**Six-legged walking robot for club demonstrations**

**Who and why**
- A robotics club wants a servo-driven six-legged walker to show gaits and test motion code.
- One builder makes it in a small sheet-metal and model workshop, one a year.
- No tooling can be paid for. Assembly is by one person with hand tools.

**What it must do**
- Set off in any direction without turning first, at 40 mm/s or more.
- Lift each foot at least 15 mm, to clear carpet edges and cables.
- Carry 0.2 kg (2 N) on top while walking.
- Walk for 15 minutes at a time, indoors, on carpet or a hard floor.

**Size and mass**
- Stands within a 450 mm circle.
- At least 80 mm clear under the body, loose cables apart.
- No more than 1.5 kg without its tether.

**What it connects to**
- The club's bench supply: 6 V, limited at 25 A, at the end of a 1.5 m tether. It also has a 5 V output.
- A host computer with a nine-pin RS-232 port.

**Safety and upkeep**
- One switch at the bench stops all motion without resetting the controller. The robot may sink when stopped.
- Power and data plugs can't be swapped by mistake.
- Stripped servo gears can be changed without scrapping a made part.

**Cost**
- Bought parts, material and outside work under €600. The builder's time is free.

---

**What the brief asks of a leg**

Walking on six legs means standing on three while the other three swing forward. I sum the masses as six hips at 108 g, six thighs at 26 g, six lower legs at 58 g and 215 g of body: 1.37 kg. The specification carries a rounder first estimate of 1.2 kg, but I size the joints for the heavier sum. With 2 N on top, three feet carry 13.4 + 2 = 15.4 N.

For speed I take a stride of 22 mm each way and 0.8 s per push: 44 / 0.8 = 55 mm/s. The foot rises 22 mm in mid-step.

**Round body or two rows**

Two rows of three legs is the familiar layout. With the feet in two straight rows in the same circle, the centre of mass is at best a third of the circle's radius, 63 mm, from a tipping edge on three feet. Six legs evenly round a hexagon stand on a triangle whose edges are 95 mm from the centre, and 73 mm remain at the end of a stride. All six legs are of one hand, and no side of the body is favoured.

**Three servos per leg**

Two servos per leg, swing and lift, would save six servos. But a leg that points along the travel must push its foot straight in and out, which swing and lift can't do at constant body height. So each leg gets swing, lift and knee: eighteen standard 40 x 20 mm servos.

The swing axis stands 108 mm from the centre, the lift axis 22 mm further out and the knee another 52 mm. The sole is 113 mm below the knee, which puts the frame 95 mm above the floor.

**Torque, and where the money goes**

With the thigh level, the foot is 52 + 7.5 = 59.5 mm outside the lift axis. At the outer end of a stride it is 81.5 mm out and carries 15.4 x 72.8 / 284 = 3.9 N, so the lift servo bears 0.32 N m. A stride 60° off the leg's line asks a little more, 4.5 N x 72 mm = 0.33. The lower leg's own weight takes off 0.57 N x 52 mm = 0.03, which leaves 0.30.

I count on a third of stall torque for steady work. A nylon-gear servo of 0.54 N m gives 0.18 and fails here. A metal-gear servo of 1 N m gives 0.33 at a full 6 V, about a tenth above the need; whether it holds that for long isn't shown yet. The knee sees 3.9 N x 29.5 mm = 0.12 N m, within 0.18. To keep the cost down, only the six lift servos are the stronger type.

The thigh can't grow: at 70 mm the same sum gives 0.37 N m. It can hardly shrink either, because the 22 mm horn ends 1 mm short of the fork's bend.

**Every joint held on both sides**

A stalled lift servo puts 1 / 0.0595 = 16.8 N on the foot. At the swing axis, 81.5 mm away, that is 1.37 N m of tilt. On the servo's output alone, an 8 mm long journal would see a couple of about 170 N. So each servo sits in a U-shaped fork, with its horn on one cheek and a pivot on its back. Over 50 mm between cheeks the couple falls to 27 N.

The pivot is a brass shoulder screw in an ABS button glued to the servo's back. Three lips on the button bring it within 0.2 mm of the output's line each way, on a case of nominal width.

The fork is 48.5 mm wide inside. The spline stands 1.5 mm higher than the inner face of its cheek, so 2 mm is left at the pivot end to slide it under. The servo then shifts until the spline stands in the cheek's 9.2 mm hole.

Torque passes through a grooved pin that stands in the horn's outermost hole, 18.5 mm out: 1 N m gives 54 N, or 12 MPa in the nylon. One M2 screw holds the horn against the cheek.

**Folded sheet for the structure**

For one robot, milled links cost too many hours and moulded ones need a tool. Laser-cut 1.5 mm aluminium 5052-H32, folded on a brake at 1.5 mm inside radius, needs neither. The cheeks' holes are drilled after folding and the pivot hole is reamed, so bend scatter doesn't tilt the axis.

Six hip forks join two open hexagonal plates, screwed to folded tabs at the corners. Two shorter forks back to back make a thigh. With an 18 mm strip, the servo's case clears the thigh's web by about 1 mm at the 45° limit.

**The hip and the lower leg**

The swing and lift servos stand broad side to broad side with a 2 mm aluminium plate between them. Epoxy joins the plate to each middle case only, so the covers still come off.

The knee servo's case is the upper part of the lower leg. The shin is a solid 8 x 5 mm bar, laser-cut from plate, with a turned peg for a push-on rubber foot. A stalled swing servo puts 6.6 N across the foot: 6.6 x 74 mm / 33 mm³ = 15 MPa at the neck. In 1.5 mm sheet the same width would reach 163 MPa and bend over 5 mm.

**Power, data and leads**

All servos stalled draw 6 x (1 + 2 + 1) = 24 A, inside the supply's 25 A. Copper of 2.5 mm² over 1.5 m out and back drops 24 x 0.021 = 0.5 V. The servos need 4.8 V, which leaves 0.7 V for fuses and contacts.

Servo power enters by a keyed 30 A plug, and each servo has a resettable fuse. The controller has its own 5 V wire, taken ahead of the stop switch, so a stop leaves it running. Logic and data use two- and three-pole keyed plugs. At the common 2.5 mm pitch they would also go on an empty servo header, which carries 6 V. So they are of a 2 mm type for 0.5 mm pins, which doesn't fit the headers' 0.64 mm pins at 2.54 mm. A servo plug, 7.8 mm wide, doesn't enter their sockets either: the wider one measures 6.9 mm inside.

The board, 70 x 88 mm with cut corners, lifts out through the upper ring. Servo leads hang in loops long enough for each leg's range.

**Assembly and service**

1. Press a threaded insert into each button, then glue a button to each servo.
2. Press nuts and pins into the forks.
3. Screw the hip forks to the lower plate, then add the upper ring.
4. Bond each pair of hip servos to its plate. The buttons' lips sit in notches and set the right angle.
5. Screw the thigh forks together in pairs and each shin to its knee servo. Join hips, thighs and lower legs at their forks in turn; fit each pivot screw, then its horn.
6. Fit the board and plug in the leads.

To change gears, take the joint apart and open the servo. The button leaves all four case screws free.

**Check against the brief**

- Any direction: met. A 22 mm stride fits the joint ranges all round: swing stays within 24 of 35°, lift and knee within 29 of 45°.
- Speed 40 mm/s: 55 mm/s planned; to be tested on carpet.
- Foot lift 15 mm: met, 22 mm.
- Payload 2 N: to be tested. With the load centred, the lift bears 0.30 of 0.33 N m, and the tether's voltage drop eats into the rest. This is the thinnest margin; if the lift servos sag or overheat, a stronger type must replace them.
- 15 minutes of walking: to be tested, with an eye on lift servo heat.
- 450 mm circle: met, just under 400 mm standing.
- 80 mm clearance: met, 90 mm under the board's screw ends. Some lead loops hang to about 48 mm and can snag; they must be tied up higher, with their slack kept, before the robot walks.
- 1.5 kg: 1.37 kg by sum; to be weighed.
- Supply and host port: met, 24 A at most for the servos and a nine-pin RS-232 socket on the data lead.
- Stop switch: met by the wiring, with the switch fitted at the bench in the servo supply wire. The joints have no brakes, so the robot sinks.
- Plugs: met between power, logic and data, and at the open servo headers, whose pins no data or logic plug fits. Servo plugs can go on turned round; a resistor in each pulse line prevents damage.
- Gear change: met. A broken hip servo case, however, takes its bonded plate and the other servo's middle case with it.
- €600: not costed. Nylon-gear servos at twelve joints, stock horns and untooled sheet serve it, but the whole parts list and the outside work must be priced before ordering.
- One builder, hand tools, no tooling: met. Joints are screwed, glued, soldered, tied or pressed, and no made part needs a mould.

Epoxy on glass-filled nylon is the joint I trust least; a sample should be pulled before six hips are bonded.

design.py (build123d, millimetres) builds the pieces and their assembly, and ends with product, the parts list, where each made piece names the folder of its shop programs. Its other words: bodies: what moves as one, the first standing still; joins: how the copies of a body hold; joints: a tree, each at 0 in the pose drawn; cables: drawn only; order: each copy with the way it comes from, and how far; show: about six seconds of the product at work; carries: the load of its use; yearly: how many are made in a year; spec: the ratings, loads, sizes and flows of such a product; drives: what moves each axis; balances: it walks, flies, swims or balances. Part 1 of 2:

FILE: design.py
"""Tethered hexapod walker: six like legs round a hexagonal body of folded aluminium sheet, eighteen standard servos."""
import math

from build123d import *


# Axes
LEGS = 6
LEG_PITCH = 360 / LEGS
HIP_RADIUS = 108  # body centre to swing axis
THIGH = 52  # lift axis to knee axis
SHANK = 113  # knee axis to sole
AXES = ("swing", "lift", "knee")
RANGES = (35, 45, 45)  # each way from radial, level and square

LIFT_Z = 111.5  # lift axes above the floor
SWINGS = (-4, -3, 0, -6, -7, -4)  # from radial, anticlockwise
LEANS = (1, 1, 2, 4, -1, 2)  # shanks from plumb, foot inward

# Standard servo: back on z = 0, output along z, long end toward +x
# Bought to +-0.2 in width and height, and +-0.5 in its lug holes' places: the pieces round it take up that much without fitting
SERVO_L, SERVO_W, SERVO_H, SERVO_CORNER = 40, 20, 37, 1.2
SERVO_NEAR = 10  # output axis to the short end
SERVO_FAR = SERVO_L - SERVO_NEAR
SERVO_MID = SERVO_FAR - SERVO_L / 2
SERVO_SEAMS, SEAM = (9, 23), 0.3
SLOPE_FROM, SLOPE_TO, SHOULDER_H, SLOPE_R = 18, 25, 34, 4  # the gear cover steps down over the motor
COVER_R, BACK_R = 0.8, 0.4  # the moulded edges of gear cover and back
NAMEPLATE_L, NAMEPLATE_W = 5, 15  # a recess in the gear cover's slope
COLLAR_D, COLLAR_TOP, HUMP_W, HUMP_L, HUMP_H = 14, 39, 10, 12, 1
LUG_Z, LUG_T, LUG_SPAN, LUG_CORNER = 29, 2.5, 54, 1.5
LUG_PITCH, LUG_ACROSS, LUG_HOLE, LUG_SLOT, LUG_RIB = 48, 10, 4.4, 2.6, 1.5
CASE_SCREW_INSET, CASE_SCREW_D, CASE_SCREW_SINK = 2.6, 3.2, 1.5
LABEL, LABEL_X, LABEL_SINK = 12, 20.5, 0.2
GROMMET_W, GROMMET_T, GROMMET_L, GROMMET_Z = 6, 3.2, 4, 7
SPLINE_D, SPLINE_ROOT, SPLINE_TEETH, SPLINE_TOP = 5.8, 5.3, 25, 43  # 25-tooth servo spline, M3 centre screw
JOURNAL_D, JOURNAL_L, JOURNAL_PLAY = 6, 8, 0.05
NYLON_GEARS, METAL_GEARS = (0.54, 300, 1), (1, 350, 2)  # at 6 V: stall torque in N m, degrees a second, stall current in A
RATINGS = (NYLON_GEARS, METAL_GEARS, NYLON_GEARS)  # swing, lift, knee
STEADY = 1 / 3  # the share of its stall torque that a servo gives for good
SUPPLY_VOLTS, SUPPLY_AMPS = 6, 25

# Folded sheet
SHEET = 1.5
BEND_R = 1.5
STRIP_W = 18
M3, M3_CLEAR = 3, 3.4

# Pivot opposite each output
BUTTON_D, BUTTON_H = 17, 5
PAD, PAD_T = 23, 3  # the button's square foot on the servo's back
LIP_H, LIP_PLAY = 1.5, 0.4  # three lips of the pad go round the case's short end, and glue fills their play
CUTOUT_FROM, CUTOUT_R = 5.5, 2  # two corners of the pad leave the case screws free
INSERT_D, INSERT_L, INSERT_HOLE = 4, 5, 3.9  # M3 heat-set insert
PIVOT_HOLE, PIVOT_PLAY, HEAD_PLAY, LEAD_IN = 4.5, 0.1, 0.5, 0.3  # the head's play takes up the scatter of a fork's two bends
WAY_IN = 2  # button to cheek: room to slide the spline in under the other cheek; the horn then sets the servo's place
PIVOT_D = PIVOT_HOLE - PIVOT_PLAY
PIVOT_L = WAY_IN + SHEET + HEAD_PLAY
PIVOT_HEAD_D, PIVOT_HEAD_H, PIVOT_HEAD_R = 6.5, 2, 1.2
PIVOT_THREAD_L, RELIEF_D, RELIEF_L = 4.5, 2.3, 1.2
SLOT_W, SLOT_DEPTH = 1, 0.9

# Forks: levels along the servo's axis
HORN_SEAT = SPLINE_TOP  # the underside of a stock horn's arm is level with the spline's top
HORN_CHEEK = HORN_SEAT - SHEET
PIVOT_CHEEK = -BUTTON_H - WAY_IN
SPAN = HORN_CHEEK - PIVOT_CHEEK  # between the cheeks
THIGH_REACH = THIGH / 2  # axis to the back of the web
THIGH_BOLTS = 28  # pitch of the two screws in the webs

# Stock heavy single-arm horn for the 25-tooth spline
# Only the drive pin is tight in it: the hub has 0.3 of play and the arm screw 0.5, which take up the moulded pitches.
# A stalled lift servo puts 54 N on pin and hub: 12 MPa in the horn, and 107 at the edge of the cheek's hole, which bears 193.
HUB_D, HUB_HOLE, HUB_GAP = 8.9, 9.2, 0.5
HORN_D, HORN_TIP_D, HORN_T, HORN_BOSS_H, HORN_WEB, HORN_RECESS = 13, 7, 2, 2.5, 1.2, 6
HORN_REACH, HORN_SCREW_X, HORN_HOLES, HORN_PITCH, HORN_HOLE = 22, 9.5, 3, 4.5, 2.5  # the arm screw passes the innermost hole
DRIVE_PIN_D, DRIVE_PIN_L, DRIVE_PIN_END = 2.5, 4, 0.75  # ISO 8746 grooved pin, driven through the cheek from inside into the outermost hole
DRIVE_PIN_HEAD_D, DRIVE_PIN_HEAD_H = 4.4, 1.5  # it bears on the cheek's inner face
RIDGE_OVER, RIDGE_D, RIDGE_TURN, GROOVE_W = 2.7, 0.35, 17, 0.5  # a ridge stands on each side of its three grooves, and bites into cheek and horn
DRIVE_PIN_X = HORN_SCREW_X + (HORN_HOLES - 1) * HORN_PITCH
CLINCH_D, CLINCH_H, CLINCH_HOLE, CLINCH_SHANK = 6.3, 1.5, 4.2, 0.9  # M2 self-clinching nut inside the cheek

# Body
BODY_RADIUS = 60  # centre to the faces that carry the hip forks
HIP_REACH = HIP_RADIUS - BODY_RADIUS
BODY_FLATS, RING_W, WINDOW_R = 107, 7.5, 10
TAB_H, TAB_HOLE_Z, TAB_CORNER = 13, 8, 3  # tabs behind the hip forks, from the plate's outer face
HIP_BOLTS = SPAN + 2 * SHEET - 2 * TAB_HOLE_Z
RAIL_W, RAIL_CORNER = 10, 3  # two rails of the lower plate carry the board

# Hip
HIP_PLATE, HIP_PLATE_T, HIP_PLATE_CORNER = 38, 2, 1.5
SWING_DROP = 8  # lift axis down to the swing servo's back
NOTCH_PLAY = 0.3  # a notch in the plate's edge takes a lip of each servo's button
GLUE_L, GLUE_W, GLUE_R, GLUE_GAP = 32, 11, 3, 0.2  # a bed of epoxy in each face, between the servo's seams
GLUE_OFF = HIP_PLATE / 2 - sum(SERVO_SEAMS) / 2  # plate's centre to the middle of a servo's middle case
COXA = SERVO_W + HIP_PLATE_T  # swing axis to lift axis

# Shin and foot
SHIN_W, SHIN_T = 8, 5  # solid, to bear a stalled swing servo
SHIN_OUT = 7.5  # knee axis to the shin's middle
FLAG_H, FLAG_CORNER, NECK_R = 9, 2, 3  # the flag lies behind the lug; its edge is pushed home on the case's end, which alone sets its height and angle
PEG_D, PEG_L, BARB_D, BARB_L, BARB_LAND = 4.2, 6.5, 4.8, 2.5, 0.5
FOOT_D, FOOT_TIP_D, FOOT_H, FOOT_R, RED_FOOT_D = 8, 6.5, 10, 2, 9.5
FOOT_BORE, FOOT_DEPTH = 4, 7
# At 300 N each, 15 MPa under their washers, they hold 0.75 N m by friction; a stalled knee puts 0.38 on them.
LUG_SCREW_L, WASHER_D, WASHER_T = 14, 7, 0.5
LUG_X = SERVO_MID + LUG_PITCH / 2
SHIN_END = SHANK - FOOT_H

# Controller
BOARD_X, BOARD_Y, BOARD_T, BOARD_CHAMFER = 70, 88, 1.6, 16  # it lifts out through the upper ring
BOARD_BOLTS, BOARD_HOLE = 48, 3.2
SPACER_D, SPACER_H = 6, 4
PIN, PIN_PITCH, PIN_HOLE, PIN_OUT, PIN_TAIL = 0.64, 2.54, 1, 6, 3  # 2.54 mm pin header
PLUG_L, PLUG_T, PLUG_H, PLUG_KEY, PLUG_GRIP, PLUG_MOUTH = 7.8, 2.6, 14, 0.6, 0.02, 1.7  # JR servo plug
HEADER_ROW, HEADER_PITCH = 37, 3.81
POWER_AT, DATA_AT, LOGIC_AT = (-26, 0), (-6, 13), (-8, -14)  # sockets

# XT60 connector, 30 A: its chamfered end is the key, and the minus pole
XT_L, XT_W, XT_KEY, XT_WALL = 15.5, 8.1, 2.6, 1
XT_SOCKET_H, XT_PLUG_H, XT_DEPTH = 16, 8, 7.5
XT_PITCH, XT_PIN, XT_CUP, XT_CUP_L, XT_HOLE = 7.2, 3.5, 4.3, 4.2, 4.5

# JST PH connector, 2 mm pitch: two ribs on the plug key it in slots of the shroud, and it doesn't fit the servo headers' pins
PH_PITCH, PH_END, PH_FRONT, PH_BACK, PH_H = 2, 1.95, 1.7, 2.8, 6
PH_WALL, PH_FLOOR, PH_PLUG_H, PH_RIB, PH_MOUTH = 0.5, 1.5, 6.5, 1, 1.6
PH_PIN, PH_PIN_TOP, PH_HOLE = 0.5, 5, 0.8
DATA_POLES, LOGIC_POLES = 3, 2
SHROUD_PLAY = 0.1

# Leads and tether
CORE_D, POWER_D, LOGIC_D, SHEATH_D, DATA_D, DATA_CORE_D, SERIAL_D = 1.3, 2.7, 1.5, 6.4, 2.5, 0.8, 5
TWIST_PITCH = 54
SLEEVE_D, SLEEVE_BORE, SLEEVE_L, SLEEVE_AT, SLEEVE_TURN = 9, 6.6, 34, (-96, 10, 157), (0, 96, 2)
SLEEVE_END_D = 7.2  # shrunk down on the wires at both ends
TIE_W, TIE_T, TIE_HEAD = 2.5, 1, 4.7
TIE_BAR, DATA_TIE_ALONG = 2.5 * LEG_PITCH, 11  # the ties sit on the frames' bars between legs 3 and 4
SERIAL_AT, SERIAL_TURN = (-128, 46), 12  # where the plug's mating end lies on the floor
HOOD_L, HOOD_W, HOOD_H, HOOD_NOSE, HOOD_NECK, HOOD_TAIL, HOOD_R, BOOT_L, BOOT_D = 40, 33, 15, 25, 17, 13, 1.5, 13, 9
THUMB_D, THUMB_L, THUMB_NECK = 7, 16, 1.5  # the thumb screws' knobs stand behind the hood's shoulders
POST_AF = 4.75  # the socket's hexagonal jack posts
D_LONG, D_SHORT, D_H, D_DEPTH, D_CORNER, D_WALL = 16.9, 14, 8.3, 6, 2, 0.5  # DE-9 shell
D_SCREWS, FLANGE_W, FLANGE_H, FLANGE_T = 25, 31, 12.5, 1  # DE-9 flange
D_PITCH, D_ROWS, CUP_D, CUP_L, D_BACK = 2.77, 2.84, 1.6, 3, 4

# Bought fasteners: thread, head diameter, head height
PAN_M3, PAN_M2 = (3, 5.6, 2.4), (2, 4, 1.6)
NUT_AF, NUT_H, NUT_COLLAR_D, NUT_COLLAR_H = 5.5, 2.4, 5.2, 1.6  # M3 nylon-insert nut

# Heights above the floor
KNEE_ZS = [(SHANK - FOOT_R) * math.cos(a) + SHIN_OUT * math.sin(a) + (FOOT_TIP_D / 2 - FOOT_R) * abs(math.sin(a)) + FOOT_R for a in map(math.radians, LEANS)]
RISES = [math.degrees(math.asin((z - LIFT_Z) / THIGH)) for z in KNEE_ZS]
DRAWN = [(swing, rise, -rise - lean) for swing, rise, lean in zip(SWINGS, RISES, LEANS)]  # each leg's swing, lift and knee
SWING_Z = LIFT_Z - SWING_DROP
LOWER_Z = SWING_Z + PIVOT_CHEEK - SHEET
UPPER_Z = SWING_Z + HORN_SEAT
BOARD_Z = LOWER_Z + SHEET + SPACER_H
BOARD_TOP = BOARD_Z + BOARD_T

UP = (Align.CENTER, Align.CENTER, Align.MIN)
DOWN = (Align.CENTER, Align.CENTER, Align.MAX)


# ---------------------------------------------------------------- made pieces


def fork(reach, bolts):
    """A strip folded to a U: web on z = 0, horn cheek at +x, pivot cheek at -x, joint axis at z = reach."""
    outer = SPAN / 2 + SHEET
    with BuildPart() as part:
        with BuildSketch(Plane.XZ):
            RectangleRounded(2 * outer, 2 * (reach + STRIP_W), BEND_R + SHEET, align=(Align.CENTER, Align.MIN))
            with Locations((0, SHEET)):
                RectangleRounded(SPAN, 2 * (reach + STRIP_W), BEND_R, align=(Align.CENTER, Align.MIN), mode=Mode.SUBTRACT)
        extrude(amount=STRIP_W / 2, both=True)
        with BuildSketch(Plane.YZ):
            Rectangle(STRIP_W, reach, align=(Align.CENTER, Align.MIN))
            with Locations((0, reach)):
                Circle(STRIP_W / 2)
        extrude(amount=outer, both=True, mode=Mode.INTERSECT)
        with BuildSketch(Plane.YZ.offset(outer)):
            with Locations((0, reach)):
                Circle(HUB_HOLE / 2)
            with Locations((0, reach - HORN_SCREW_X)):
                Circle(CLINCH_HOLE / 2)
            with Locations((0, reach - DRIVE_PIN_X)):
                Circle(DRIVE_PIN_D / 2)
        extrude(amount=-SHEET, mode=Mode.SUBTRACT)
        with Locations(Plane((-outer, 0, reach), z_dir=(-1, 0, 0))):
            CounterSinkHole(PIVOT_HOLE / 2, PIVOT_HOLE / 2 + LEAD_IN, SHEET, 90)
        with GridLocations(bolts, 0, 2, 1):
            Hole(M3_CLEAR / 2)
    return part.part


def make_hip_fork():
    return fork(HIP_REACH, HIP_BOLTS)


def make_thigh_fork():
    return fork(THIGH_REACH, THIGH_BOLTS)


def ring_window():
    with BuildSketch() as window:
        RegularPolygon(BODY_FLATS / 2 - RING_W, LEGS, major_radius=False)
        fillet(window.vertices(), WINDOW_R)
    return window.sketch


def rail_windows():
    with BuildSketch() as windows:
        add(ring_window())
        with GridLocations(0, BOARD_BOLTS, 1, 2):
            Rectangle(2 * BODY_RADIUS, RAIL_W, mode=Mode.SUBTRACT)
        fillet([v for v in windows.vertices() if abs(abs(v.Y) - BOARD_BOLTS / 2) <= RAIL_W / 2 + 0.01], RAIL_CORNER)
        with GridLocations(BOARD_BOLTS, BOARD_BOLTS, 2, 2):
            Circle(M3_CLEAR / 2)
    return windows.sketch


def body_plate(openings):
    """A hexagon on z = 0 with a tab folded up at each corner."""
    root = BODY_RADIUS - SHEET - BEND_R
    with BuildPart() as tab:
        with BuildSketch(Plane.XZ) as section:
            Polygon((root - RING_W / 2, 0), (BODY_RADIUS, 0), (BODY_RADIUS, TAB_H), (BODY_RADIUS - SHEET, TAB_H), (BODY_RADIUS - SHEET, SHEET), (root - RING_W / 2, SHEET), align=None)
            fillet(section.vertices().sort_by_distance((BODY_RADIUS, 0, 0))[0], BEND_R + SHEET)
            fillet(section.vertices().sort_by_distance((BODY_RADIUS - SHEET, SHEET, 0))[0], BEND_R)
        extrude(amount=STRIP_W / 2, both=True)
        fillet(tab.edges().filter_by(Axis.X).group_by(Axis.Z)[-1], TAB_CORNER)
        with Locations(Plane((BODY_RADIUS, 0, TAB_HOLE_Z), z_dir=(1, 0, 0))):
            Hole(M3_CLEAR / 2)
    with BuildPart() as plate:
        with BuildSketch():
            RegularPolygon(BODY_FLATS / 2, LEGS, major_radius=False)
            RegularPolygon(root, LEGS, major_radius=False, rotation=LEG_PITCH / 2, mode=Mode.INTERSECT)
            add(openings, mode=Mode.SUBTRACT)
        extrude(amount=SHEET)
        with PolarLocations(0, LEGS):
            add(tab.part)
    return plate.part


def make_upper_ring():
    return body_plate(ring_window())


def make_lower_plate():
    return body_plate(rail_windows())


def hip_outline():
    """x runs across the leg, y up. The swing servo's back lies along the lower edge and the lift servo's along the right, each with its button's lip in a notch."""
    half, lip = HIP_PLATE / 2, PAD / 2 + CUTOUT_FROM
    middle = lip / 2 - CUTOUT_FROM  # servo's axis to the middle of a lip
    with BuildSketch() as outline:
        RectangleRounded(HIP_PLATE, HIP_PLATE, HIP_PLATE_CORNER)
        with Locations(Location((half - SERVO_FAR + middle, -half)), Location((half, SWING_DROP - half + middle), 90)):
            Rectangle(lip + NOTCH_PLAY, 2 * LIP_H, mode=Mode.SUBTRACT)
        chamfer([v for v in outline.vertices() if (v.X > half - 0.01 or v.Y < 0.01 - half) and min(abs(v.X), abs(v.Y)) < half - HIP_PLATE_CORNER - 0.01], LEAD_IN)
    return outline.sketch


def make_hip_plate():
    """The swing servo is bonded under z = 0 and the lift servo on top, each by its middle case alone, so that its covers still come off."""
    with BuildPart() as plate:
        extrude(hip_outline(), amount=HIP_PLATE_T)
        with BuildSketch(), Locations((0, -GLUE_OFF)):
            RectangleRounded(GLUE_L, GLUE_W, GLUE_R)
        extrude(amount=GLUE_GAP, mode=Mode.SUBTRACT)
        with BuildSketch(Plane.XY.offset(HIP_PLATE_T)), Locations((GLUE_OFF, 0)):
            RectangleRounded(GLUE_W, GLUE_L, GLUE_R)
        extrude(amount=-GLUE_GAP, mode=Mode.SUBTRACT)
    return plate.part


def shin_outline():
    """Flag and bar down to the foot's shoulder: x runs outward, y down from the knee axis."""
    inner, outer, neck = SHIN_OUT - SHIN_W / 2, SHIN_OUT + SHIN_W / 2, SERVO_FAR + FLAG_H
    with BuildSketch() as outline:
        Polygon((-SERVO_W / 2, SERVO_FAR), (outer, SERVO_FAR), (outer, SHIN_END), (inner, SHIN_END), (inner, neck), (-SERVO_W / 2, neck), align=None)
        fillet(outline.vertices().group_by(Axis.X)[0] + outline.vertices().sort_by_distance((outer, SERVO_FAR, 0))[:1], FLAG_CORNER)
        fillet(outline.vertices().sort_by_distance((inner, neck, 0))[0], NECK_R)
    return outline.sketch


def make_shin():
    """A flat bar with a flag for the servo's lug at its top and a barbed peg for the foot at its end."""
    with BuildPart() as shin:
        extrude(shin_outline(), amount=SHIN_T)
        with Locations((0, LUG_X)), GridLocations(LUG_ACROSS, 0, 2, 1):
            Hole(M3_CLEAR / 2)
            Cone(M3_CLEAR / 2 + LEAD_IN, M3_CLEAR / 2, LEAD_IN, align=UP, mode=Mode.SUBTRACT)  # leads the screw in
        barb = PEG_L - BARB_L
        with BuildSketch(Plane.XY.offset(SHIN_T / 2)), Locations((SHIN_OUT, SHIN_END)):
            Polygon((0, 0), (PEG_D / 2, 0), (PEG_D / 2, barb), (BARB_D / 2, barb), (BARB_D / 2, barb + BARB_LAND), (FOOT_BORE / 2 - LEAD_IN, PEG_L), (0, PEG_L), align=None)
        revolve(axis=Axis((SHIN_OUT, 0, SHIN_T / 2), (0, 1, 0)))
    return shin.part


def pad_outline():
    with BuildSketch() as outline:
        Rectangle(PAD, PAD)
        with Locations((-CUTOUT_FROM - PAD / 2, 0)), GridLocations(0, 2 * CUTOUT_FROM + PAD, 1, 2):
            RectangleRounded(PAD, PAD, CUTOUT_R, mode=Mode.SUBTRACT)
    return outline.sketch


def make_pivot_button():
    """Bonded to a servo's back at z = 0; its lips bring it within 0.2 of the output's line, and its boss is the pivot's seat."""
    inside = SERVO_W + LIP_PLAY
    with BuildPart() as button:
        extrude(Plane.XY.offset(-LIP_H) * pad_outline(), amount=LIP_H + PAD_T)
        with Locations((-inside / 2, 0)):
            Box(PAD, inside, LIP_H, align=(Align.MIN, Align.CENTER, Align.MAX), mode=Mode.SUBTRACT)
        chamfer([e for e in button.edges().group_by(Axis.Z)[0] if abs(max(-e.center().X, abs(e.center().Y)) - inside / 2) < 0.01], LEAD_IN)  # leads the case in
        Cylinder(BUTTON_D / 2, BUTTON_H, align=UP)
        chamfer(button.edges().group_by(Axis.Z)[-1], 2 * LEAD_IN)  # leads the fork on
        Hole(INSERT_HOLE / 2)
    return button.part


def make_pivot_screw():
    """Slotted shoulder screw: the shoulder ends at z = 0, the M3 thread points down."""
    with BuildPart() as screw:
        with Locations((0, 0, PIVOT_L)):
            Cylinder(PIVOT_HEAD_D / 2, PIVOT_HEAD_H, align=UP)
        fillet(screw.edges().group_by(Axis.Z)[-1], PIVOT_HEAD_R)
        Cylinder(PIVOT_D / 2, PIVOT_L, align=UP)
        Cylinder(RELIEF_D / 2, RELIEF_L, align=DOWN)
        with Locations((0, 0, -RELIEF_L)):
            Cylinder(M3 / 2, PIVOT_THREAD_L - RELIEF_L, align=DOWN)
        chamfer(screw.edges().group_by(Axis.Z)[0], LEAD_IN)
        with Locations((0, 0, PIVOT_L + PIVOT_HEAD_H)):
            Box(2 * PIVOT_HEAD_D, SLOT_W, SLOT_DEPTH, align=DOWN, mode=Mode.SUBTRACT)
    return screw.part


def header_place(leg, joint):
    """x, y and turn of a servo's header: the right leg and the two rear legs in the rear row, the others in front, signal pin inward."""
    side = 1 if leg < LEGS / 2 else -1
    return side * (4 - 3 * (leg % 3) - joint) * HEADER_PITCH, side * HEADER_ROW, 90 * side


HEADERS = [header_place(leg, joint) for leg in range(LEGS) for joint in range(3)]


def board_outline():
    with BuildSketch() as outline:
        Rectangle(BOARD_X, BOARD_Y)
        chamfer(outline.vertices(), BOARD_CHAMFER)
    return outline.sketch


def make_controller_board():
    with BuildPart() as board:
        extrude(board_outline(), amount=BOARD_T)
        with GridLocations(BOARD_BOLTS, BOARD_BOLTS, 2, 2):
            Hole(BOARD_HOLE / 2)
        with Locations(*[(x, y) for x, y, _ in HEADERS]), GridLocations(0, PIN_PITCH, 1, 3):
            Hole(PIN_HOLE / 2)
        with Locations(POWER_AT), GridLocations(XT_PITCH, 0, 2, 1):
            Hole(XT_HOLE / 2)
        for at, poles in ((DATA_AT, DATA_POLES), (LOGIC_AT, LOGIC_POLES)):
            with Locations(at), GridLocations(PH_PITCH, 0, poles, 1):
                Hole(PH_HOLE / 2)
    return board.part


# ---------------------------------------------------------------- bought pieces


def make_servo_case():
    with BuildPart() as case:
        with BuildSketch(), Locations((SERVO_MID, 0)):
            RectangleRounded(SERVO_L, SERVO_W, SERVO_CORNER)
        extrude(amount=SERVO_H)
        with BuildSketch(Plane.XZ) as side:
            Polygon((-SERVO_NEAR, 0), (SERVO_FAR, 0), (SERVO_FAR, SHOULDER_H), (SLOPE_TO, SHOULDER_H), (SLOPE_FROM, SERVO_H), (-SERVO_NEAR, SERVO_H), align=None)
            fillet(side.vertices().filter_by_position(Axis.X, SLOPE_FROM, SLOPE_TO), SLOPE_R)
        extrude(amount=SERVO_W, both=True, mode=Mode.INTERSECT)
        fillet([e for e in case.edges() if e.center().Z > LUG_Z and e.bounding_box().size.Y < SERVO_W - SERVO_CORNER], COVER_R)  # the gear cover's rim
        fillet(case.edges().group_by(Axis.Z)[0], BACK_R)
        slope = Vector(SLOPE_TO - SLOPE_FROM, 0, SHOULDER_H - SERVO_H)
        with Locations(Plane(Vector(SLOPE_FROM, 0, SERVO_H) + slope / 2, slope, slope.cross(Vector(0, 1, 0)))):
            Box(NAMEPLATE_L, NAMEPLATE_W, 2 * LABEL_SINK, mode=Mode.SUBTRACT)
        for z in SERVO_SEAMS:  # between bottom cover, middle case and gear cover
            with BuildSketch(Plane.XY.offset(z)), Locations((SERVO_MID, 0)):
                Rectangle(SERVO_L, SERVO_W)
                RectangleRounded(SERVO_L - 2 * SEAM, SERVO_W - 2 * SEAM, SERVO_CORNER - SEAM, mode=Mode.SUBTRACT)
            extrude(amount=SEAM, mode=Mode.SUBTRACT)
        with BuildSketch(Plane.XY.offset(LUG_Z)), Locations((SERVO_MID, 0)):
            RectangleRounded(LUG_SPAN, SERVO_W, LUG_CORNER)
            with GridLocations(LUG_PITCH, LUG_ACROSS, 2, 2):
                Circle(LUG_HOLE / 2, mode=Mode.SUBTRACT)
            with GridLocations(LUG_SPAN, LUG_ACROSS, 2, 2):
                Rectangle(LUG_SPAN - LUG_PITCH, LUG_SLOT, mode=Mode.SUBTRACT)
        extrude(amount=LUG_T)
        with BuildSketch(Plane.XZ), Locations((SERVO_MID, LUG_Z + LUG_T)):
            rib = SHOULDER_H - COVER_R - LUG_Z - LUG_T
            Polygon((-LUG_SPAN / 2, 0), (LUG_SPAN / 2, 0), (SERVO_L / 2, rib), (-SERVO_L / 2, rib), align=None)
        extrude(amount=LUG_RIB / 2, both=True)
        with BuildSketch(Plane.XY.offset(SERVO_H)), Locations((HUMP_L / 2, 0)):
            SlotCenterToCenter(HUMP_L, HUMP_W)
        extrude(amount=HUMP_H)
        with Locations((0, 0, SERVO_H)):
            Cylinder(COLLAR_D / 2, COLLAR_TOP - SERVO_H, align=UP)
        with Locations((0, 0, COLLAR_TOP)):
            Hole(JOURNAL_D / 2, JOURNAL_L)
        with Locations((SERVO_MID, 0)), GridLocations(SERVO_L - 2 * CASE_SCREW_INSET, SERVO_W - 2 * CASE_SCREW_INSET, 2, 2):
            Cylinder(CASE_SCREW_D / 2 + SEAM, CASE_SCREW_SINK, align=UP, mode=Mode.SUBTRACT)
            with Locations((0, 0, SEAM)):  # heads of the four case screws
                Cylinder(CASE_SCREW_D / 2, CASE_SCREW_SINK, align=UP)
                Box(CASE_SCREW_D, 2 * SEAM, 2 * SEAM, align=UP, mode=Mode.SUBTRACT)
        with Locations((LABEL_X, 0)):
            Box(LABEL, LABEL, LABEL_SINK, align=UP, mode=Mode.SUBTRACT)
        with Locations(Plane((SEAM - SERVO_NEAR, 0, GROMMET_Z), (0, 1, 0), (-1, 0, 0))):
            Box(GROMMET_W, GROMMET_T, GROMMET_L + SEAM, align=UP)
    return case.part


def spline(play=0.0):
    radii = [SPLINE_D / 2 + play, SPLINE_ROOT / 2 + play] * SPLINE_TEETH
    with BuildSketch() as teeth:
        Polygon(*[Vector(r, 0).rotate(Axis.Z, 360 * k / len(radii)) for k, r in enumerate(radii)], align=None)
    return teeth.sketch


def make_servo_output():
    with BuildPart() as output:
        with Locations((0, 0, COLLAR_TOP)):
            Cylinder((JOURNAL_D - JOURNAL_PLAY) / 2, JOURNAL_L, align=DOWN)
        extrude(Plane.XY.offset(COLLAR_TOP) * spline(), amount=SPLINE_TOP - COLLAR_TOP)
        with Locations((0, 0, SPLINE_TOP)):
            Hole(M3 / 2, JOURNAL_L)
    return output.part


def make_horn():
    """Single-arm horn, in its servo's coordinates: the arm lies outside the cheek, the hub reaches through it."""
    with BuildPart() as horn:
        with Locations((0, 0, COLLAR_TOP + HUB_GAP)):
            Cylinder(HUB_D / 2, HORN_SEAT - COLLAR_TOP - HUB_GAP, align=UP)
        chamfer(horn.edges().group_by(Axis.Z)[0], 2 * LEAD_IN)
        tip = HORN_REACH - HORN_TIP_D / 2
        slant = Vector(0, 1).rotate(Axis.Z, -math.degrees(math.asin((HORN_D - HORN_TIP_D) / 2 / tip)))
        a, b = slant * HORN_D / 2, Vector(tip, 0) + slant * HORN_TIP_D / 2
        with BuildSketch(Plane.XY.offset(HORN_SEAT)):
            Polygon((a.X, -a.Y), (b.X, -b.Y), (b.X, b.Y), (a.X, a.Y), align=None)
            with Locations((tip, 0)):
                Circle(HORN_TIP_D / 2)
            with Locations(((HORN_SCREW_X + DRIVE_PIN_X) / 2, 0)), GridLocations(HORN_PITCH, 0, HORN_HOLES, 1):
                Circle(HORN_HOLE / 2, mode=Mode.SUBTRACT)
        extrude(amount=HORN_T)
        with Locations((0, 0, HORN_SEAT)):
            Cylinder(HORN_D / 2, HORN_BOSS_H, align=UP)
        fillet(horn.edges().group_by(Axis.Z)[-1], LEAD_IN)
        with Locations((0, 0, HORN_SEAT + HORN_BOSS_H)):
            CounterBoreHole(M3_CLEAR / 2, HORN_RECESS / 2, HORN_SEAT + HORN_BOSS_H - SPLINE_TOP - HORN_WEB)
        extrude(Plane.XY.offset(COLLAR_TOP) * spline(0.01), amount=SPLINE_TOP - COLLAR_TOP, mode=Mode.SUBTRACT)
    return horn.part


def foot(top_d, tip_d):
    """A push-on cap, with its bore as it is before the peg stretches it."""
    with BuildPart() as part:
        Cone(tip_d / 2, top_d / 2, FOOT_H, align=DOWN)
        fillet(part.edges().group_by(Axis.Z)[0], FOOT_R)
        Hole(FOOT_BORE / 2, FOOT_DEPTH)
    return part.part


def make_foot():
    return foot(FOOT_D, FOOT_TIP_D)


def make_red_foot():
    return foot(RED_FOOT_D, RED_FOOT_D - 1)


def pan_screw(size, length):
    d, head_d, head_h = size
    with BuildPart() as screw:
        Cylinder(head_d / 2, head_h, align=UP)
        fillet(screw.edges().group_by(Axis.Z)[-1], head_h / 2)
        Cylinder(d / 2, length, align=DOWN)
        with Locations((0, 0, head_h)), PolarLocations(0, 2, angular_range=180):
            Box(head_d / 2, d / 5, head_h / 2, align=DOWN, mode=Mode.SUBTRACT)
    return screw.part


def make_lug_screw():
    """Pan head screw with a captive washer, which bears on z = 0 and bridges the lug's open slot."""
    with BuildPart() as screw:
        Cylinder(WASHER_D / 2, WASHER_T, align=UP)
        with Locations((0, 0, WASHER_T)):
            add(pan_screw(PAN_M3, LUG_SCREW_L))
    return screw.part


def make_nut():
    with BuildPart() as nut:
        with BuildSketch():
            RegularPolygon(NUT_AF / 2, 6, major_radius=False, rotation=30)
        extrude(amount=NUT_H)
        Cylinder(NUT_COLLAR_D / 2, NUT_H + NUT_COLLAR_H, align=UP)
        fillet(nut.edges().group_by(Axis.Z)[-1], NUT_COLLAR_H / 2)
        Hole(M3 / 2)
    return nut.part


def make_clinch_nut():
    with BuildPart() as nut:
        Cylinder(CLINCH_D / 2, CLINCH_H, align=UP)
        Cylinder(CLINCH_HOLE / 2, CLINCH_SHANK, align=DOWN)
        Hole(PAN_M2[0] / 2)
    return nut.part


def make_pivot_insert():
    with BuildPart() as insert:
        Cylinder(INSERT_D / 2, INSERT_L, align=DOWN)
        Hole(M3 / 2)
    return insert.part


def make_drive_pin():
    """Round-headed grooved pin, as it is before it is driven: the head bears on z = 0, the shank points down."""
    with BuildPart() as pin:
        with BuildSketch():
            Circle(DRIVE_PIN_D / 2)
            for side in (-1, 1):
                with PolarLocations((RIDGE_OVER - RIDGE_D) / 2, 3, side * RIDGE_TURN):
                    Circle(RIDGE_D / 2)
            with PolarLocations(DRIVE_PIN_D / 2, 3):
                Rectangle(GROOVE_W, GROOVE_W, rotation=45, mode=Mode.SUBTRACT)
        extrude(amount=DRIVE_PIN_END - DRIVE_PIN_L)
        with Locations((0, 0, -DRIVE_PIN_L)):
            Cone(DRIVE_PIN_D / 2 - LEAD_IN, DRIVE_PIN_D / 2, DRIVE_PIN_END, align=UP)
        with BuildSketch(Plane.XZ):
            with BuildLine():
                TangentArc((0, DRIVE_PIN_HEAD_H), (DRIVE_PIN_HEAD_D / 2, 0), tangent=(1, 0))
                Polyline((DRIVE_PIN_HEAD_D / 2, 0), (0, 0), (0, DRIVE_PIN_HEAD_H))
            make_face()
        revolve(axis=Axis.Z)
    return pin.part


def make_board_spacer():
    with BuildPart() as spacer:
        Cylinder(SPACER_D / 2, SPACER_H, align=UP)
        Hole(BOARD_HOLE / 2)
    return spacer.part


def make_header():
    with BuildPart() as header:
        Box(3 * PIN_PITCH, PIN_PITCH, PIN_PITCH, align=UP)
        with Locations((0, 0, -PIN_TAIL)), GridLocations(PIN_PITCH, 0, 3, 1):
            Box(PIN, PIN, PIN_TAIL + PIN_PITCH + PIN_OUT, align=UP)
    return header.part


def make_plug():
    with BuildPart() as plug:
        Box(PLUG_L, PLUG_T, PLUG_H, align=UP)
        chamfer(plug.edges().filter_by(Axis.Z).group_by(Axis.Y)[-1], PLUG_KEY)
        with GridLocations(PIN_PITCH, 0, 3, 1):
            Box(PIN - PLUG_GRIP, PIN - PLUG_GRIP, PIN_OUT + 1, align=UP, mode=Mode.SUBTRACT)
            with Locations((0, 0, PLUG_H)):
                Hole(PLUG_MOUTH / 2, PLUG_H / 4)
    return plug.part


def xt_outline(inset=0.0):
    with BuildSketch() as outline:
        Rectangle(XT_L, XT_W)
        chamfer(outline.vertices().group_by(Axis.X)[0], XT_KEY)
        if inset:
            offset(amount=-inset)
    return outline.sketch


def make_power_socket():
    floor = XT_SOCKET_H - XT_DEPTH
    with BuildPart() as socket:
        extrude(xt_outline(), amount=XT_SOCKET_H)
        extrude(Plane.XY.offset(floor) * xt_outline(XT_WALL), amount=XT_DEPTH, mode=Mode.SUBTRACT)
        with GridLocations(XT_PITCH, 0, 2, 1):
            Cylinder(XT_PIN / 2, XT_SOCKET_H - XT_WALL, align=UP)
            Cylinder(XT_CUP / 2, XT_CUP_L, align=DOWN)
    return socket.part


def make_power_plug():
    """It sits on its socket's rim at z = 0; the wires are soldered in its cups from above."""
    with BuildPart() as plug:
        extrude(xt_outline(), amount=XT_PLUG_H)
        extrude(xt_outline(XT_WALL + SHROUD_PLAY), amount=LEAD_IN - XT_DEPTH)
        chamfer(plug.edges().group_by(Axis.Z)[0], LEAD_IN)
        with GridLocations(XT_PITCH, 0, 2, 1):
            Cylinder((XT_PIN - PLUG_GRIP) / 2, XT_DEPTH, align=DOWN, mode=Mode.SUBTRACT)
            with Locations((0, 0, XT_PLUG_H)):
                Hole(XT_PIN / 2, XT_CUP_L)
    return plug.part


def ph_outline(poles, inset=0.0):
    """The shroud's outside about its row of pins; with an inset, what lies inside it, with the two ribs that key it."""
    row = (poles - 1) * PH_PITCH
    with BuildSketch() as outline:
        with Locations((0, (PH_FRONT - PH_BACK) / 2)):
            Rectangle(row + 2 * (PH_END - inset), PH_FRONT + PH_BACK - 2 * inset)
        if inset:
            with GridLocations(row + PH_RIB, 0, 2, 1):
                Rectangle(PH_RIB + 2 * (PH_WALL - inset), PH_FRONT, align=(Align.CENTER, Align.MIN))
    return outline.sketch


def ph_socket(poles):
    with BuildPart() as socket:
        extrude(ph_outline(poles), amount=PH_H)
        extrude(Plane.XY.offset(PH_FLOOR) * ph_outline(poles, PH_WALL), amount=PH_H, mode=Mode.SUBTRACT)
        with Locations((0, 0, -PIN_TAIL)), GridLocations(PH_PITCH, 0, poles, 1):
            Box(PH_PIN, PH_PIN, PIN_TAIL + PH_PIN_TOP, align=UP)
    return socket.part


def ph_plug(poles):
    with BuildPart() as plug:
        extrude(ph_outline(poles, PH_WALL + SHROUD_PLAY), amount=PH_PLUG_H)
        with GridLocations(PH_PITCH, 0, poles, 1):
            Box(PH_PIN - PLUG_GRIP, PH_PIN - PLUG_GRIP, PH_PIN_TOP - PH_FLOOR + LEAD_IN, align=UP, mode=Mode.SUBTRACT)
            with Locations((0, 0, PH_PLUG_H)):
                Hole(PH_MOUTH / 2, PH_PLUG_H / 4)
    return plug.part


def make_data_socket():
    return ph_socket(DATA_POLES)


def make_data_plug():
    return ph_plug(DATA_POLES)


def make_logic_socket():
    return ph_socket(LOGIC_POLES)


def make_logic_plug():
    return ph_plug(LOGIC_POLES)


def make_splice_sleeve():
    with BuildPart() as part:
        with BuildSketch(Plane.XZ):
            with BuildLine():
                ThreePointArc((SLEEVE_END_D / 2, 0), (SLEEVE_D / 2, SLEEVE_L / 2), (SLEEVE_END_D / 2, SLEEVE_L))
                Polyline((SLEEVE_END_D / 2, SLEEVE_L), (SLEEVE_BORE / 2, SLEEVE_L), (SLEEVE_BORE / 2, 0), (SLEEVE_END_D / 2, 0))
            make_face()
        revolve(axis=Axis.Z)
    return part.part


def cable_tie(cable_d):
    """Drawn tight round a bar of the frame (top face on z = 0, running along y) and the cable on it."""
    with BuildPart() as tie:
        with BuildSketch(Plane.XZ) as loop:
            Rectangle(RING_W, SHEET, align=(Align.CENTER, Align.MAX))
            with Locations((0, cable_d / 2)):
                Circle(cable_d / 2)
            make_hull()
            held = loop.sketch
            offset(amount=TIE_T)
            add(held, mode=Mode.SUBTRACT)
        extrude(amount=TIE_W / 2, both=True)
        with Locations((0, 0, -SHEET - TIE_T / 2)):
            Box(TIE_HEAD, TIE_HEAD, TIE_HEAD - TIE_T, align=DOWN)
    return tie.part


def make_cable_tie():
    return cable_tie(SHEATH_D)


def make_data_tie():
    return cable_tie(DATA_D)


def d_shell(grow=0.0):
    with BuildSketch() as shell:
        Polygon((-D_SHORT / 2, -D_H / 2), (D_SHORT / 2, -D_H / 2), (D_LONG / 2, D_H / 2), (-D_LONG / 2, D_H / 2), align=None)
        fillet(shell.vertices(), D_CORNER)
        if grow:
            offset(amount=grow)
    return shell.sketch


def make_serial_plug():
    """Hooded DE-9 plug: the hood's face on x = 0, the cable leaves toward -x."""
    with BuildPart() as plug:
        with BuildSketch():
            Rectangle(HOOD_NOSE, HOOD_W, align=(Align.MAX, Align.CENTER))
            Polygon((-HOOD_NOSE, HOOD_NECK / 2), (-HOOD_L, HOOD_TAIL / 2), (-HOOD_L, -HOOD_TAIL / 2), (-HOOD_NOSE, -HOOD_NECK / 2), align=None)
        extrude(amount=HOOD_H / 2, both=True)
        fillet(plug.edges(), HOOD_R)
        with Locations(Plane.YZ.offset(-HOOD_L)):
            Cone(SERIAL_D / 2 + 1, BOOT_D / 2, BOOT_L, align=DOWN)
        with Locations(Plane.YZ.offset(-HOOD_NOSE)), GridLocations(D_SCREWS, 0, 2, 1):  # thumb screws
            Cylinder(M3 / 2, THUMB_NECK, align=DOWN)
            with Locations((0, 0, -THUMB_NECK)):
                Cylinder(THUMB_D / 2, THUMB_L, align=DOWN)
        fillet(plug.edges().filter_by(GeomType.CIRCLE).filter_by(lambda e: abs(e.radius - THUMB_D / 2) < 0.01), HOOD_R / 2)
        extrude(Plane.YZ * d_shell(D_WALL), amount=D_DEPTH)
        extrude(Plane.YZ * d_shell(), amount=D_DEPTH, mode=Mode.SUBTRACT)
    return plug.part


def make_serial_socket():
    """Bare DE-9 socket with solder cups, in the plug's coordinates."""
    with BuildPart() as socket:
        extrude(Plane.YZ * d_shell(PLUG_GRIP / 2), amount=D_DEPTH + FLANGE_T + D_BACK)
        with BuildSketch(Plane.YZ.offset(D_DEPTH)):
            RectangleRounded(FLANGE_W, FLANGE_H, FLANGE_T)
            with GridLocations(D_SCREWS, 0, 2, 1):
                Circle(M3 / 2, mode=Mode.SUBTRACT)
        extrude(amount=FLANGE_T)
        with BuildSketch(Plane.YZ.offset(D_DEPTH)), GridLocations(D_SCREWS, 0, 2, 1):
            RegularPolygon(POST_AF / 2, 6, major_radius=False)
            Circle(M3 / 2, mode=Mode.SUBTRACT)
        extrude(amount=LEAD_IN - D_DEPTH)
        for count, row in ((5, D_ROWS / 2), (4, -D_ROWS / 2)):
            with Locations(Plane.YZ.offset(D_DEPTH + FLANGE_T + D_BACK)), Locations((0, row)), GridLocations(D_PITCH, 0, count, 1):
                Cylinder(CUP_D / 2, CUP_L, align=UP)
    return socket.part


# ---------------------------------------------------------------- places


def frame(origin, x, z):
    return Plane(origin, x, z).location


def point(place, x=0, y=0, z=0):
    return (place * Pos(x, y, z)).position


def way(place, x=0, y=0, z=0):
    return point(place, x, y, z) - point(place)

FLIP = Rot(180, 0, 0)
ACROSS = (0, -1, 0)  # the lift and knee outputs point this way on every leg
stations = [Rot(0, 0, LEG_PITCH * leg) * Pos(HIP_RADIUS, 0, 0) for leg in range(LEGS)]
hips = [station * Rot(0, 0, swing) for station, swing in zip(stations, SWINGS)]
thighs = [hip * Pos(COXA, SERVO_FAR, LIFT_Z) * Rot(0, -rise, 0) for hip, rise in zip(hips, RISES)]
shanks = [thigh * Pos(THIGH, 0, 0) * Rot(0, rise + lean, 0) for thigh, rise, lean in zip(thighs, RISES, LEANS)]

# Swing, lift and knee of each leg in turn: the servo's case, and the link on its output with x toward the fork's web
cases = [place for hip, shank in zip(hips, shanks) for place in (hip * Pos(0, 0, SWING_Z) * Rot(0, 0, 90), hip * frame((COXA, SERVO_FAR, LIFT_Z), (0, 0, 1), ACROSS), shank * frame((0, 0, 0), (0, 0, -1), ACROSS))]
links = [place for station, thigh in zip(stations, thighs) for place in (station * Pos(0, 0, SWING_Z) * Rot(0, 0, 180), thigh * frame((0, 0, 0), (1, 0, 0), ACROSS), thigh * frame((THIGH, 0, 0), (-1, 0, 0), ACROSS))]
hip_forks = [link * frame((HIP_REACH, 0, PIVOT_CHEEK + SPAN / 2), (0, 0, 1), (-1, 0, 0)) for link in links[::3]]
thigh_forks = [link * frame((THIGH_REACH, 0, PIVOT_CHEEK + SPAN / 2), (0, 0, 1), (-1, 0, 0)) for k, link in enumerate(links) if k % 3]
hip_plates = [hip * frame((SERVO_W / 2, SERVO_FAR - HIP_PLATE / 2, SWING_Z + HIP_PLATE / 2), (0, 1, 0), (1, 0, 0)) for hip in hips]
shins = [case * frame((0, 0, LUG_Z), (0, 1, 0), (0, 0, -1)) for case in cases[2::3]]
feet = [shin * frame((SHIN_OUT, SHIN_END, SHIN_T / 2), (1, 0, 0), (0, -1, 0)) for shin in shins]
hip_bolts = [place * Pos(side * HIP_BOLTS / 2, 0, 0) for place in hip_forks for side in (-1, 1)]
thigh_bolts = [place * Pos(side * THIGH_BOLTS / 2, 0, 0) for place in thigh_forks[1::2] for side in (-1, 1)]
lug_bolts = [case * Pos(LUG_X, side * LUG_ACROSS / 2, LUG_Z) for case in cases[2::3] for side in (-1, 1)]
board_bolts = [Pos(0, 0, LOWER_Z) * place for place in GridLocations(BOARD_BOLTS, BOARD_BOLTS, 2, 2).local_locations]
headers = [Location((x, y, BOARD_TOP), (0, 0, turn)) for x, y, turn in HEADERS]
power_socket, data_socket, logic_socket = (Pos(*at, BOARD_TOP) for at in (POWER_AT, DATA_AT, LOGIC_AT))
splice = Location(SLEEVE_AT, SLEEVE_TURN, Extrinsic.XYZ)
tie = Rot(0, 0, TIE_BAR) * Pos((BODY_FLATS - RING_W) / 2, 0, UPPER_Z)
data_tie = tie * Pos(0, DATA_TIE_ALONG, LOWER_Z + SHEET - UPPER_Z)
serial = Location((*SERIAL_AT, HOOD_H / 2), (0, 0, SERIAL_TURN))

if __name__ == "__main__":
    hip_fork, thigh_fork, hip_plate, shin, button, pivot = make_hip_fork(), make_thigh_fork(), make_hip_plate(), make_shin(), make_pivot_button(), make_pivot_screw()
    case, output, horn, black_foot, header, plug, nut = make_servo_case(), make_servo_output(), make_horn(), make_foot(), make_header(), make_plug(), make_nut()
    m3x8, m3x12, arm_screw, lug_screw = pan_screw(PAN_M3, 8), pan_screw(PAN_M3, 12), pan_screw(PAN_M2, 5), make_lug_screw()
    clinch_nut, drive_pin, insert, spacer = make_clinch_nut(), make_drive_pin(), make_pivot_insert(), make_board_spacer()
    assembly = Compound(children=[
        Pos(0, 0, LOWER_Z) * make_lower_plate(),  # Lower plate-1
        Pos(0, 0, UPPER_Z) * FLIP * make_upper_ring(),  # Upper ring-1
        *[place * hip_fork for place in hip_forks],  # Hip fork
        *[place * Pos(0, 0, SHEET) * m3x8 for place in hip_bolts + thigh_bolts],  # Fork screw
        *[place * Pos(0, 0, -SHEET) * FLIP * nut for place in hip_bolts + thigh_bolts],  # Fork nut
        *[place * case for k, place in enumerate(cases) if k % 3 != 1],  # Servo case
        *[place * output for k, place in enumerate(links) if k % 3 != 1],  # Servo output
        *[place * case for place in cases[1::3]],  # Lift servo case
        *[place * output for place in links[1::3]],  # Lift servo output
        *[place * horn for place in links],  # Horn
        *[place * Pos(0, 0, SPLINE_TOP + HORN_WEB) * m3x8 for place in links],  # Horn screw
        *[place * Pos(HORN_SCREW_X, 0, HORN_SEAT + HORN_T) * arm_screw for place in links],  # Arm screw
        *[place * Pos(HORN_SCREW_X, 0, HORN_CHEEK) * FLIP * clinch_nut for place in links],  # Clinch nut
        *[place * Pos(DRIVE_PIN_X, 0, HORN_CHEEK) * FLIP * drive_pin for place in links],  # Drive pin
        *[place * FLIP * button for place in cases],  # Pivot button
        *[place * FLIP * Pos(0, 0, BUTTON_H) * insert for place in cases],  # Pivot insert
        *[place * FLIP * Pos(0, 0, BUTTON_H) * pivot for place in cases],  # Pivot screw
        *[place * hip_plate for place in hip_plates],  # Hip plate
        *[place * thigh_fork for place in thigh_forks],  # Thigh fork
        *[place * shin for place in shins],  # Shin
        *[place * Pos(0, 0, LUG_T) * lug_screw for place in lug_bolts],  # Lug screw
        *[place * Pos(0, 0, -SHIN_T) * FLIP * nut for place in lug_bolts],  # Lug nut
        *[place * black_foot for place in feet[:-1]],  # Foot
        feet[-1] * make_red_foot(),  # Red foot-1
        Pos(0, 0, BOARD_Z) * make_controller_board(),  # Controller board-1
        *[place * Pos(0, 0, SHEET) * spacer for place in board_bolts],  # Board spacer
        *[place * Pos(0, 0, BOARD_TOP - LOWER_Z) * m3x12 for place in board_bolts],  # Board screw
        *[place * FLIP * nut for place in board_bolts],  # Board nut
        *[place * header for place in headers],  # Header
        *[place * Pos(0, 0, PIN_PITCH) * plug for place in headers],  # Plug
        power_socket * make_power_socket(),  # Power socket-1
        power_socket * Pos(0, 0, XT_SOCKET_H) * make_power_plug(),  # Power plug-1
        data_socket * make_data_socket(),  # Data socket-1
        data_socket * Pos(0, 0, PH_FLOOR) * make_data_plug(),  # Data plug-1
        logic_socket * make_logic_socket(),  # Logic socket-1
        logic_socket * Pos(0, 0, PH_FLOOR) * make_logic_plug(),  # Logic plug-1
        splice * make_splice_sleeve(),  # Splice sleeve-1
        tie * make_cable_tie(),  # Cable tie-1
        data_tie * make_data_tie(),  # Data tie-1
        serial * make_serial_plug(),  # Serial plug-1
        serial * make_serial_socket(),  # Serial socket-1
    ])


# ---------------------------------------------------------------- product


def copies(name, leg, each=1, only=None):
    """The copies of a piece that belong to a leg, which has so many of them; only: which of these."""
    return [f"{name}-{leg * each + k + 1}" for k in (range(each) if only is None else only)]


def servo(k):
    """Case and output of servo k; the lift servos are the stronger type."""
    leg, joint = divmod(k, 3)
    return [f"Lift servo {part}-{leg + 1}" if joint == 1 else f"Servo {part}-{2 * leg + joint // 2 + 1}" for part in ("case", "output")]


def on_case(leg, *joints):
    return [servo(3 * leg + joint)[0] for joint in joints] + [c for name in ("Pivot button", "Pivot insert", "Pivot screw") for c in copies(name, leg, 3, joints)]


def on_output(leg, *joints):
    return [servo(3 * leg + joint)[1] for joint in joints] + [c for name in ("Horn", "Horn screw", "Arm screw", "Clinch nut", "Drive pin") for c in copies(name, leg, 3, joints)]


def links_of(leg):
    return ["body", f"hip {leg + 1}", f"thigh {leg + 1}", f"shank {leg + 1}"]


def foot_name(leg):
    return "Red foot-1" if leg == LEGS - 1 else f"Foot-{leg + 1}"


def fork_name(k):
    """The fork that servo k's horn is screwed to."""
    leg, joint = divmod(k, 3)
    return f"Thigh fork-{2 * leg + joint}" if joint else f"Hip fork-{leg + 1}"


def put(names, place, x=0, y=0, z=0):
    move = way(place, x, y, z)
    return {"put": names, "from": move.normalized(), "travel": round(move.length)}


WORLD = Location()
SOCKETS, PLUGS = ([f"{name} {part}-1" for name in ("Power", "Data", "Logic")] for part in ("socket", "plug"))
bodies, joints, drives, joins = {"body": ["Lower plate-1", "Upper ring-1"]}, [], [], []
for leg in range(LEGS):
    n = leg + 1
    bodies["body"] += on_output(leg, 0)
    bodies[f"hip {n}"] = on_case(leg, 0, 1) + copies("Hip plate", leg)
    bodies[f"thigh {n}"] = on_output(leg, 1, 2) + copies("Thigh fork", leg, 2) + copies("Fork screw", LEGS + leg, 2) + copies("Fork nut", LEGS + leg, 2)
    bodies[f"shank {n}"] = on_case(leg, 2) + [f"Shin-{n}", foot_name(leg)] + [c for name in ("Lug screw", "Lug nut") for c in copies(name, leg, 2)]
    chain = links_of(leg)
    for joint, (name, limit, drawn, (stall, speed, _)) in enumerate(zip(AXES, RANGES, DRAWN[leg], RATINGS)):
        k = 3 * leg + joint
        joints.append({"name": f"{name} {n}", "type": "hinge", "on": chain[joint], "moves": chain[joint + 1], "at": point(cases[k], z=COLLAR_TOP), "axis": way(cases[k], z=1), "range": [round(-limit - drawn, 1), round(limit - drawn, 1)]})
        drives.append({"joint": f"{name} {n}", "by": servo(k), "rated": round(STEADY * stall, 2), "peak": stall, "speed": speed, "brake": False})
        joins.append([f"Pivot button-{k + 1}", servo(k)[0], "glue"])
        joins.append([f"Pivot insert-{k + 1}", f"Pivot button-{k + 1}", "press"])  # pressed in hot, so that the plastic flows into its knurl, which is left off
        joins += [[f"{piece}-{k + 1}", fork_name(k), "press"] for piece in ("Clinch nut", "Drive pin")]
        joins.append([f"Horn-{k + 1}", f"Drive pin-{k + 1}", "press"])  # the nylon gives round the pin's ridges, and pulls off them again
    joins.append([foot_name(leg), f"Shin-{n}", "press"])
    joins += [[servo(3 * leg + joint)[0], f"Hip plate-{n}", "glue"] for joint in (0, 1)]
joins += [[name, "Controller board-1", "solder"] for name in copies("Header", 0, len(HEADERS)) + SOCKETS]
joins += [["Cable tie-1", "Upper ring-1", "tie"], ["Data tie-1", "Lower plate-1", "tie"]]
joins += [[f"Plug-{k + 1}", f"Header-{k + 1}", "press"] for k in range(len(HEADERS))] + [[*pair, "press"] for pair in zip(PLUGS + ["Serial plug-1"], SOCKETS + ["Serial socket-1"])]  # plugs hold by their contacts' springs and pull off by hand


def slide_in(group, k, side, place, travel):
    """Servo k and its fork slide together with the spline under the cheek, then shift along the axis until it stands in the hub's hole."""
    return {"put": [f"@{group}"], "path": [way(cases[k], z=side * (WAY_IN + SHEET) / 2), way(place, x=travel)]}


def close_joint(k):
    """The pivot screw goes in from one side, the horn and its screws from the other."""
    return [put([f"Pivot screw-{k + 1}"], cases[k], z=-12), put([f"Horn-{k + 1}"], cases[k], z=12), put([f"Horn screw-{k + 1}", f"Arm screw-{k + 1}"], cases[k], z=14)]


order = [{"group": f"fork {k + 1}", "steps": [{"put": [fork_name(k)]}, put([f"Clinch nut-{k + 1}", f"Drive pin-{k + 1}"], links[k], z=-10)]} for k in range(3 * LEGS)]
order += [{"group": f"servo {k + 1}", "steps": [{"put": [f"Pivot button-{k + 1}"]}, put([f"Pivot insert-{k + 1}"], cases[k], z=-10), put(servo(k), cases[k], z=10)]} for k in range(3 * LEGS)]
order.append({"put": ["Lower plate-1"]})
for leg in range(LEGS):
    order += [put([f"@fork {3 * leg + 1}"], stations[leg], x=20), put(copies("Fork screw", leg, 2, [0]), stations[leg], x=12), put(copies("Fork nut", leg, 2, [0]), stations[leg], x=-8)]
order.append(put(["Upper ring-1"], WORLD, z=20))
for leg in range(LEGS):
    order += [put(copies("Fork screw", leg, 2, [1]), stations[leg], x=12), put(copies("Fork nut", leg, 2, [1]), stations[leg], x=-8)]
for leg in range(LEGS):
    n, (swing, lift, knee) = leg + 1, range(3 * leg, 3 * leg + 3)
    order += [
        {"group": f"hip {n}", "steps": [{"put": [f"Hip plate-{n}"]}, put([f"@servo {swing + 1}"], hips[leg], x=-20), put([f"@servo {lift + 1}"], hips[leg], x=20)]},
        slide_in(f"hip {n}", swing, -1, stations[leg], 40), *close_joint(swing),
        {"group": f"thigh {n}", "steps": [
            {"put": [f"@fork {lift + 1}"]}, put([f"@fork {knee + 1}"], thighs[leg], x=10),
            put(copies("Fork screw", LEGS + leg, 2), thighs[leg], x=40), put(copies("Fork nut", LEGS + leg, 2), thighs[leg], x=-40)]},
        slide_in(f"thigh {n}", lift, 1, thighs[leg], 30), *close_joint(lift),
        {"group": f"shank {n}", "steps": [
            {"put": [f"Shin-{n}"]}, put([foot_name(leg)], feet[leg], z=-10), put([f"@servo {knee + 1}"], cases[knee], z=40),
            put(copies("Lug screw", leg, 2), cases[knee], z=25), put(copies("Lug nut", leg, 2), cases[knee], z=-35)]},
        slide_in(f"shank {n}", knee, -1, thighs[leg], 30), *close_joint(knee)]
order += [
    {"group": "controller", "steps": [{"put": ["Controller board-1"]}, put(copies("Header", 0, len(HEADERS)), WORLD, z=10), put(SOCKETS, WORLD, z=10)]},
    put(copies("Board spacer", 0, 4), WORLD, z=60), put(["@controller"], WORLD, z=60), put(copies("Board screw", 0, 4), WORLD, z=60), put(copies("Board nut", 0, 4), WORLD, z=-8),
    put(copies("Plug", 0, len(HEADERS)) + PLUGS, WORLD, z=50), put(["Splice sleeve-1"], splice, z=-40), {"put": ["Cable tie-1", "Data tie-1"], "in_place": "tied"},
    put(["Serial socket-1"], serial, x=-20), put(["Serial plug-1"], serial, x=-10)]

# The loop of each servo lead from its grommet to its plug: x, y, z, and the link that carries it (0 body, 1 hip, 2 thigh, 3 shank).
# Each has slack for its leg's whole range; what a bought lead has to spare beyond that is left off
LEADS = [
    [(101, -30, 108, 1), (84, -31, 129, 0), (68, -17, 147, 0), (55, -2, 152, 0), (36, 12, 148, 0), (19, 32, 134, 0)],  # swing 1
    [(124, 32, 84, 1), (100, 38, 90, 1), (72, 34, 116, 0), (48, 28, 134, 0), (28, 30, 140, 0), (14, 35, 134, 0)],  # lift 1
    [(182, 8, 138, 3), (181, -13, 133, 3), (170, -26, 112, 2), (153, -28, 100, 2), (134, -29, 110, 2), (106, -32, 116, 1), (88, -29, 134, 0), (71, -18, 150, 0), (56, -6, 156, 0), (32, 8, 152, 0), (12, 30, 136, 0)],  # knee 1
    [(76, 75, 110, 1), (66, 50, 118, 0), (48, 33, 130, 0), (26, 28, 136, 0), (8, 34, 133, 0)],  # swing 2
    [(34, 120, 83, 1), (15, 100, 82, 1), (8, 74, 112, 0), (4, 56, 134, 0), (1, 42, 136, 0)],  # lift 2
    [(58, 170, 142, 3), (36, 158, 136, 2), (14, 136, 104, 2), (2, 108, 84, 1), (-3, 80, 104, 0), (-4, 58, 134, 0), (-4, 42, 136, 0)],  # knee 2
    [(-29, 101, 109, 1), (-16, 90, 100, 1), (-13, 72, 114, 0), (-11, 55, 134, 0), (-8, 42, 136, 0)],  # swing 3
    [(-87, 92, 83, 1), (-76, 68, 89, 1), (-58, 50, 118, 0), (-42, 36, 134, 0), (-24, 33, 139, 0), (-13, 36, 132, 0)],  # lift 3
    [(-109, 132, 154, 3), (-89, 110, 163, 2), (-72, 88, 155, 1), (-74, 62, 140, 0), (-72, 48, 118, 0), (-58, 40, 112, 0), (-40, 34, 126, 0), (-24, 35, 133, 0)],  # knee 3
    [(-101, 26, 109, 1), (-80, 27, 122, 0), (-58, 22, 134, 0), (-36, 2, 140, 0), (-20, -24, 138, 0)],  # swing 4
    [(-120, -32, 86, 1), (-111, -42, 70, 1), (-110, -50, 53, 1), (-100, -54, 48, 1), (-86, -52, 76, 0), (-81, -46, 113, 0), (-64, -38, 144, 0), (-45, -28, 153, 0), (-23, -28, 148, 0)],  # lift 4
    [(-184, -28, 143, 3), (-185, -40, 139, 3), (-173, -46, 128, 2), (-157, -48, 114, 2), (-140, -49, 104, 2), (-120, -49, 111, 1), (-97, -48, 121, 1), (-69, -44, 139, 0), (-50, -38, 153, 0), (-31, -33, 153, 0), (-13, -35, 142, 0)],  # knee 4
    [(-77, -74, 110, 1), (-83, -62, 134, 0), (-61, -50, 150, 0), (-40, -42, 154, 0), (-15, -36, 149, 0)],  # swing 5
    [(-46, -122, 83, 1), (-35, -117, 64, 1), (-19, -108, 53, 1), (-3, -92, 70, 0), (6, -78, 90, 0), (-3, -66, 117, 0), (-12, -61, 141, 0), (-10, -57, 155, 0), (-1, -46, 162, 0), (2, -35, 150, 0)],  # lift 5
    [(-92, -165, 139, 3), (-96, -150, 150, 2), (-88, -108, 153, 1), (-66, -60, 157, 0), (-29, -36, 158, 0), (-3, -32, 148, 0)],  # knee 5
    [(33, -106, 105, 1), (28, -105, 82, 1), (18, -100, 68, 1), (3, -94, 64, 0), (-7, -86, 77, 0), (-14, -76, 102, 0), (-20, -68, 126, 0), (-23, -63, 144, 0), (-17, -56, 157, 0), (-3, -42, 163, 0), (7, -33, 149, 0)],  # swing 6
    [(78, -102, 88, 1), (62, -99, 85, 1), (45, -92, 86, 1), (13, -76, 87, 0), (-7, -65, 95, 0), (-15, -59, 120, 0), (-16, -57, 146, 0), (-8, -50, 159, 0), (6, -37, 159, 0), (10, -35, 144, 0)],  # lift 6
    [(107, -140, 140, 3), (101, -132, 128, 3), (92, -139, 100, 2), (66, -150, 89, 2), (72, -151, 75, 2), (82, -140, 81, 2), (74, -126, 87, 2), (53, -116, 88, 1), (35, -112, 97, 1), (26, -98, 122, 0), (24, -78, 145, 0), (22, -57, 159, 0), (19, -39, 152, 0)],  # knee 6
]
TETHER = [(-300, 138, 2.6), (-276, 128, 2.6), (-250, 118, 9), (-233, 110, 32), (-219, 100, 55), (-208, 90, 82), (-198, 78, 107), (-184, 62, 126), (-163, 44, 139), (-128, 20, 151)]
TETHER_TAILS = [[(-28, 34, 152), (-20, 21, 153), (-21, 7, 151)], [(-30, 32, 150), (-28, 19, 151), (-29, 6, 149)], [(-28, 35, 149), (-15, 22, 147), (-10, 2, 137), (-9, -11, 128)]]
DATA_LOOP = [(-97, 52, 26), (-94, 52, 48), (-78, 52, 80), (-55, 45, 98.5), (-44.5, 31, 99)]
DATA_TAIL = [(-54, 6, 104), (-52, 8, 119), (-38, 12, 130), (-15, 13, 132)]
SERIAL_END = (-292, 58, SERIAL_D / 2)
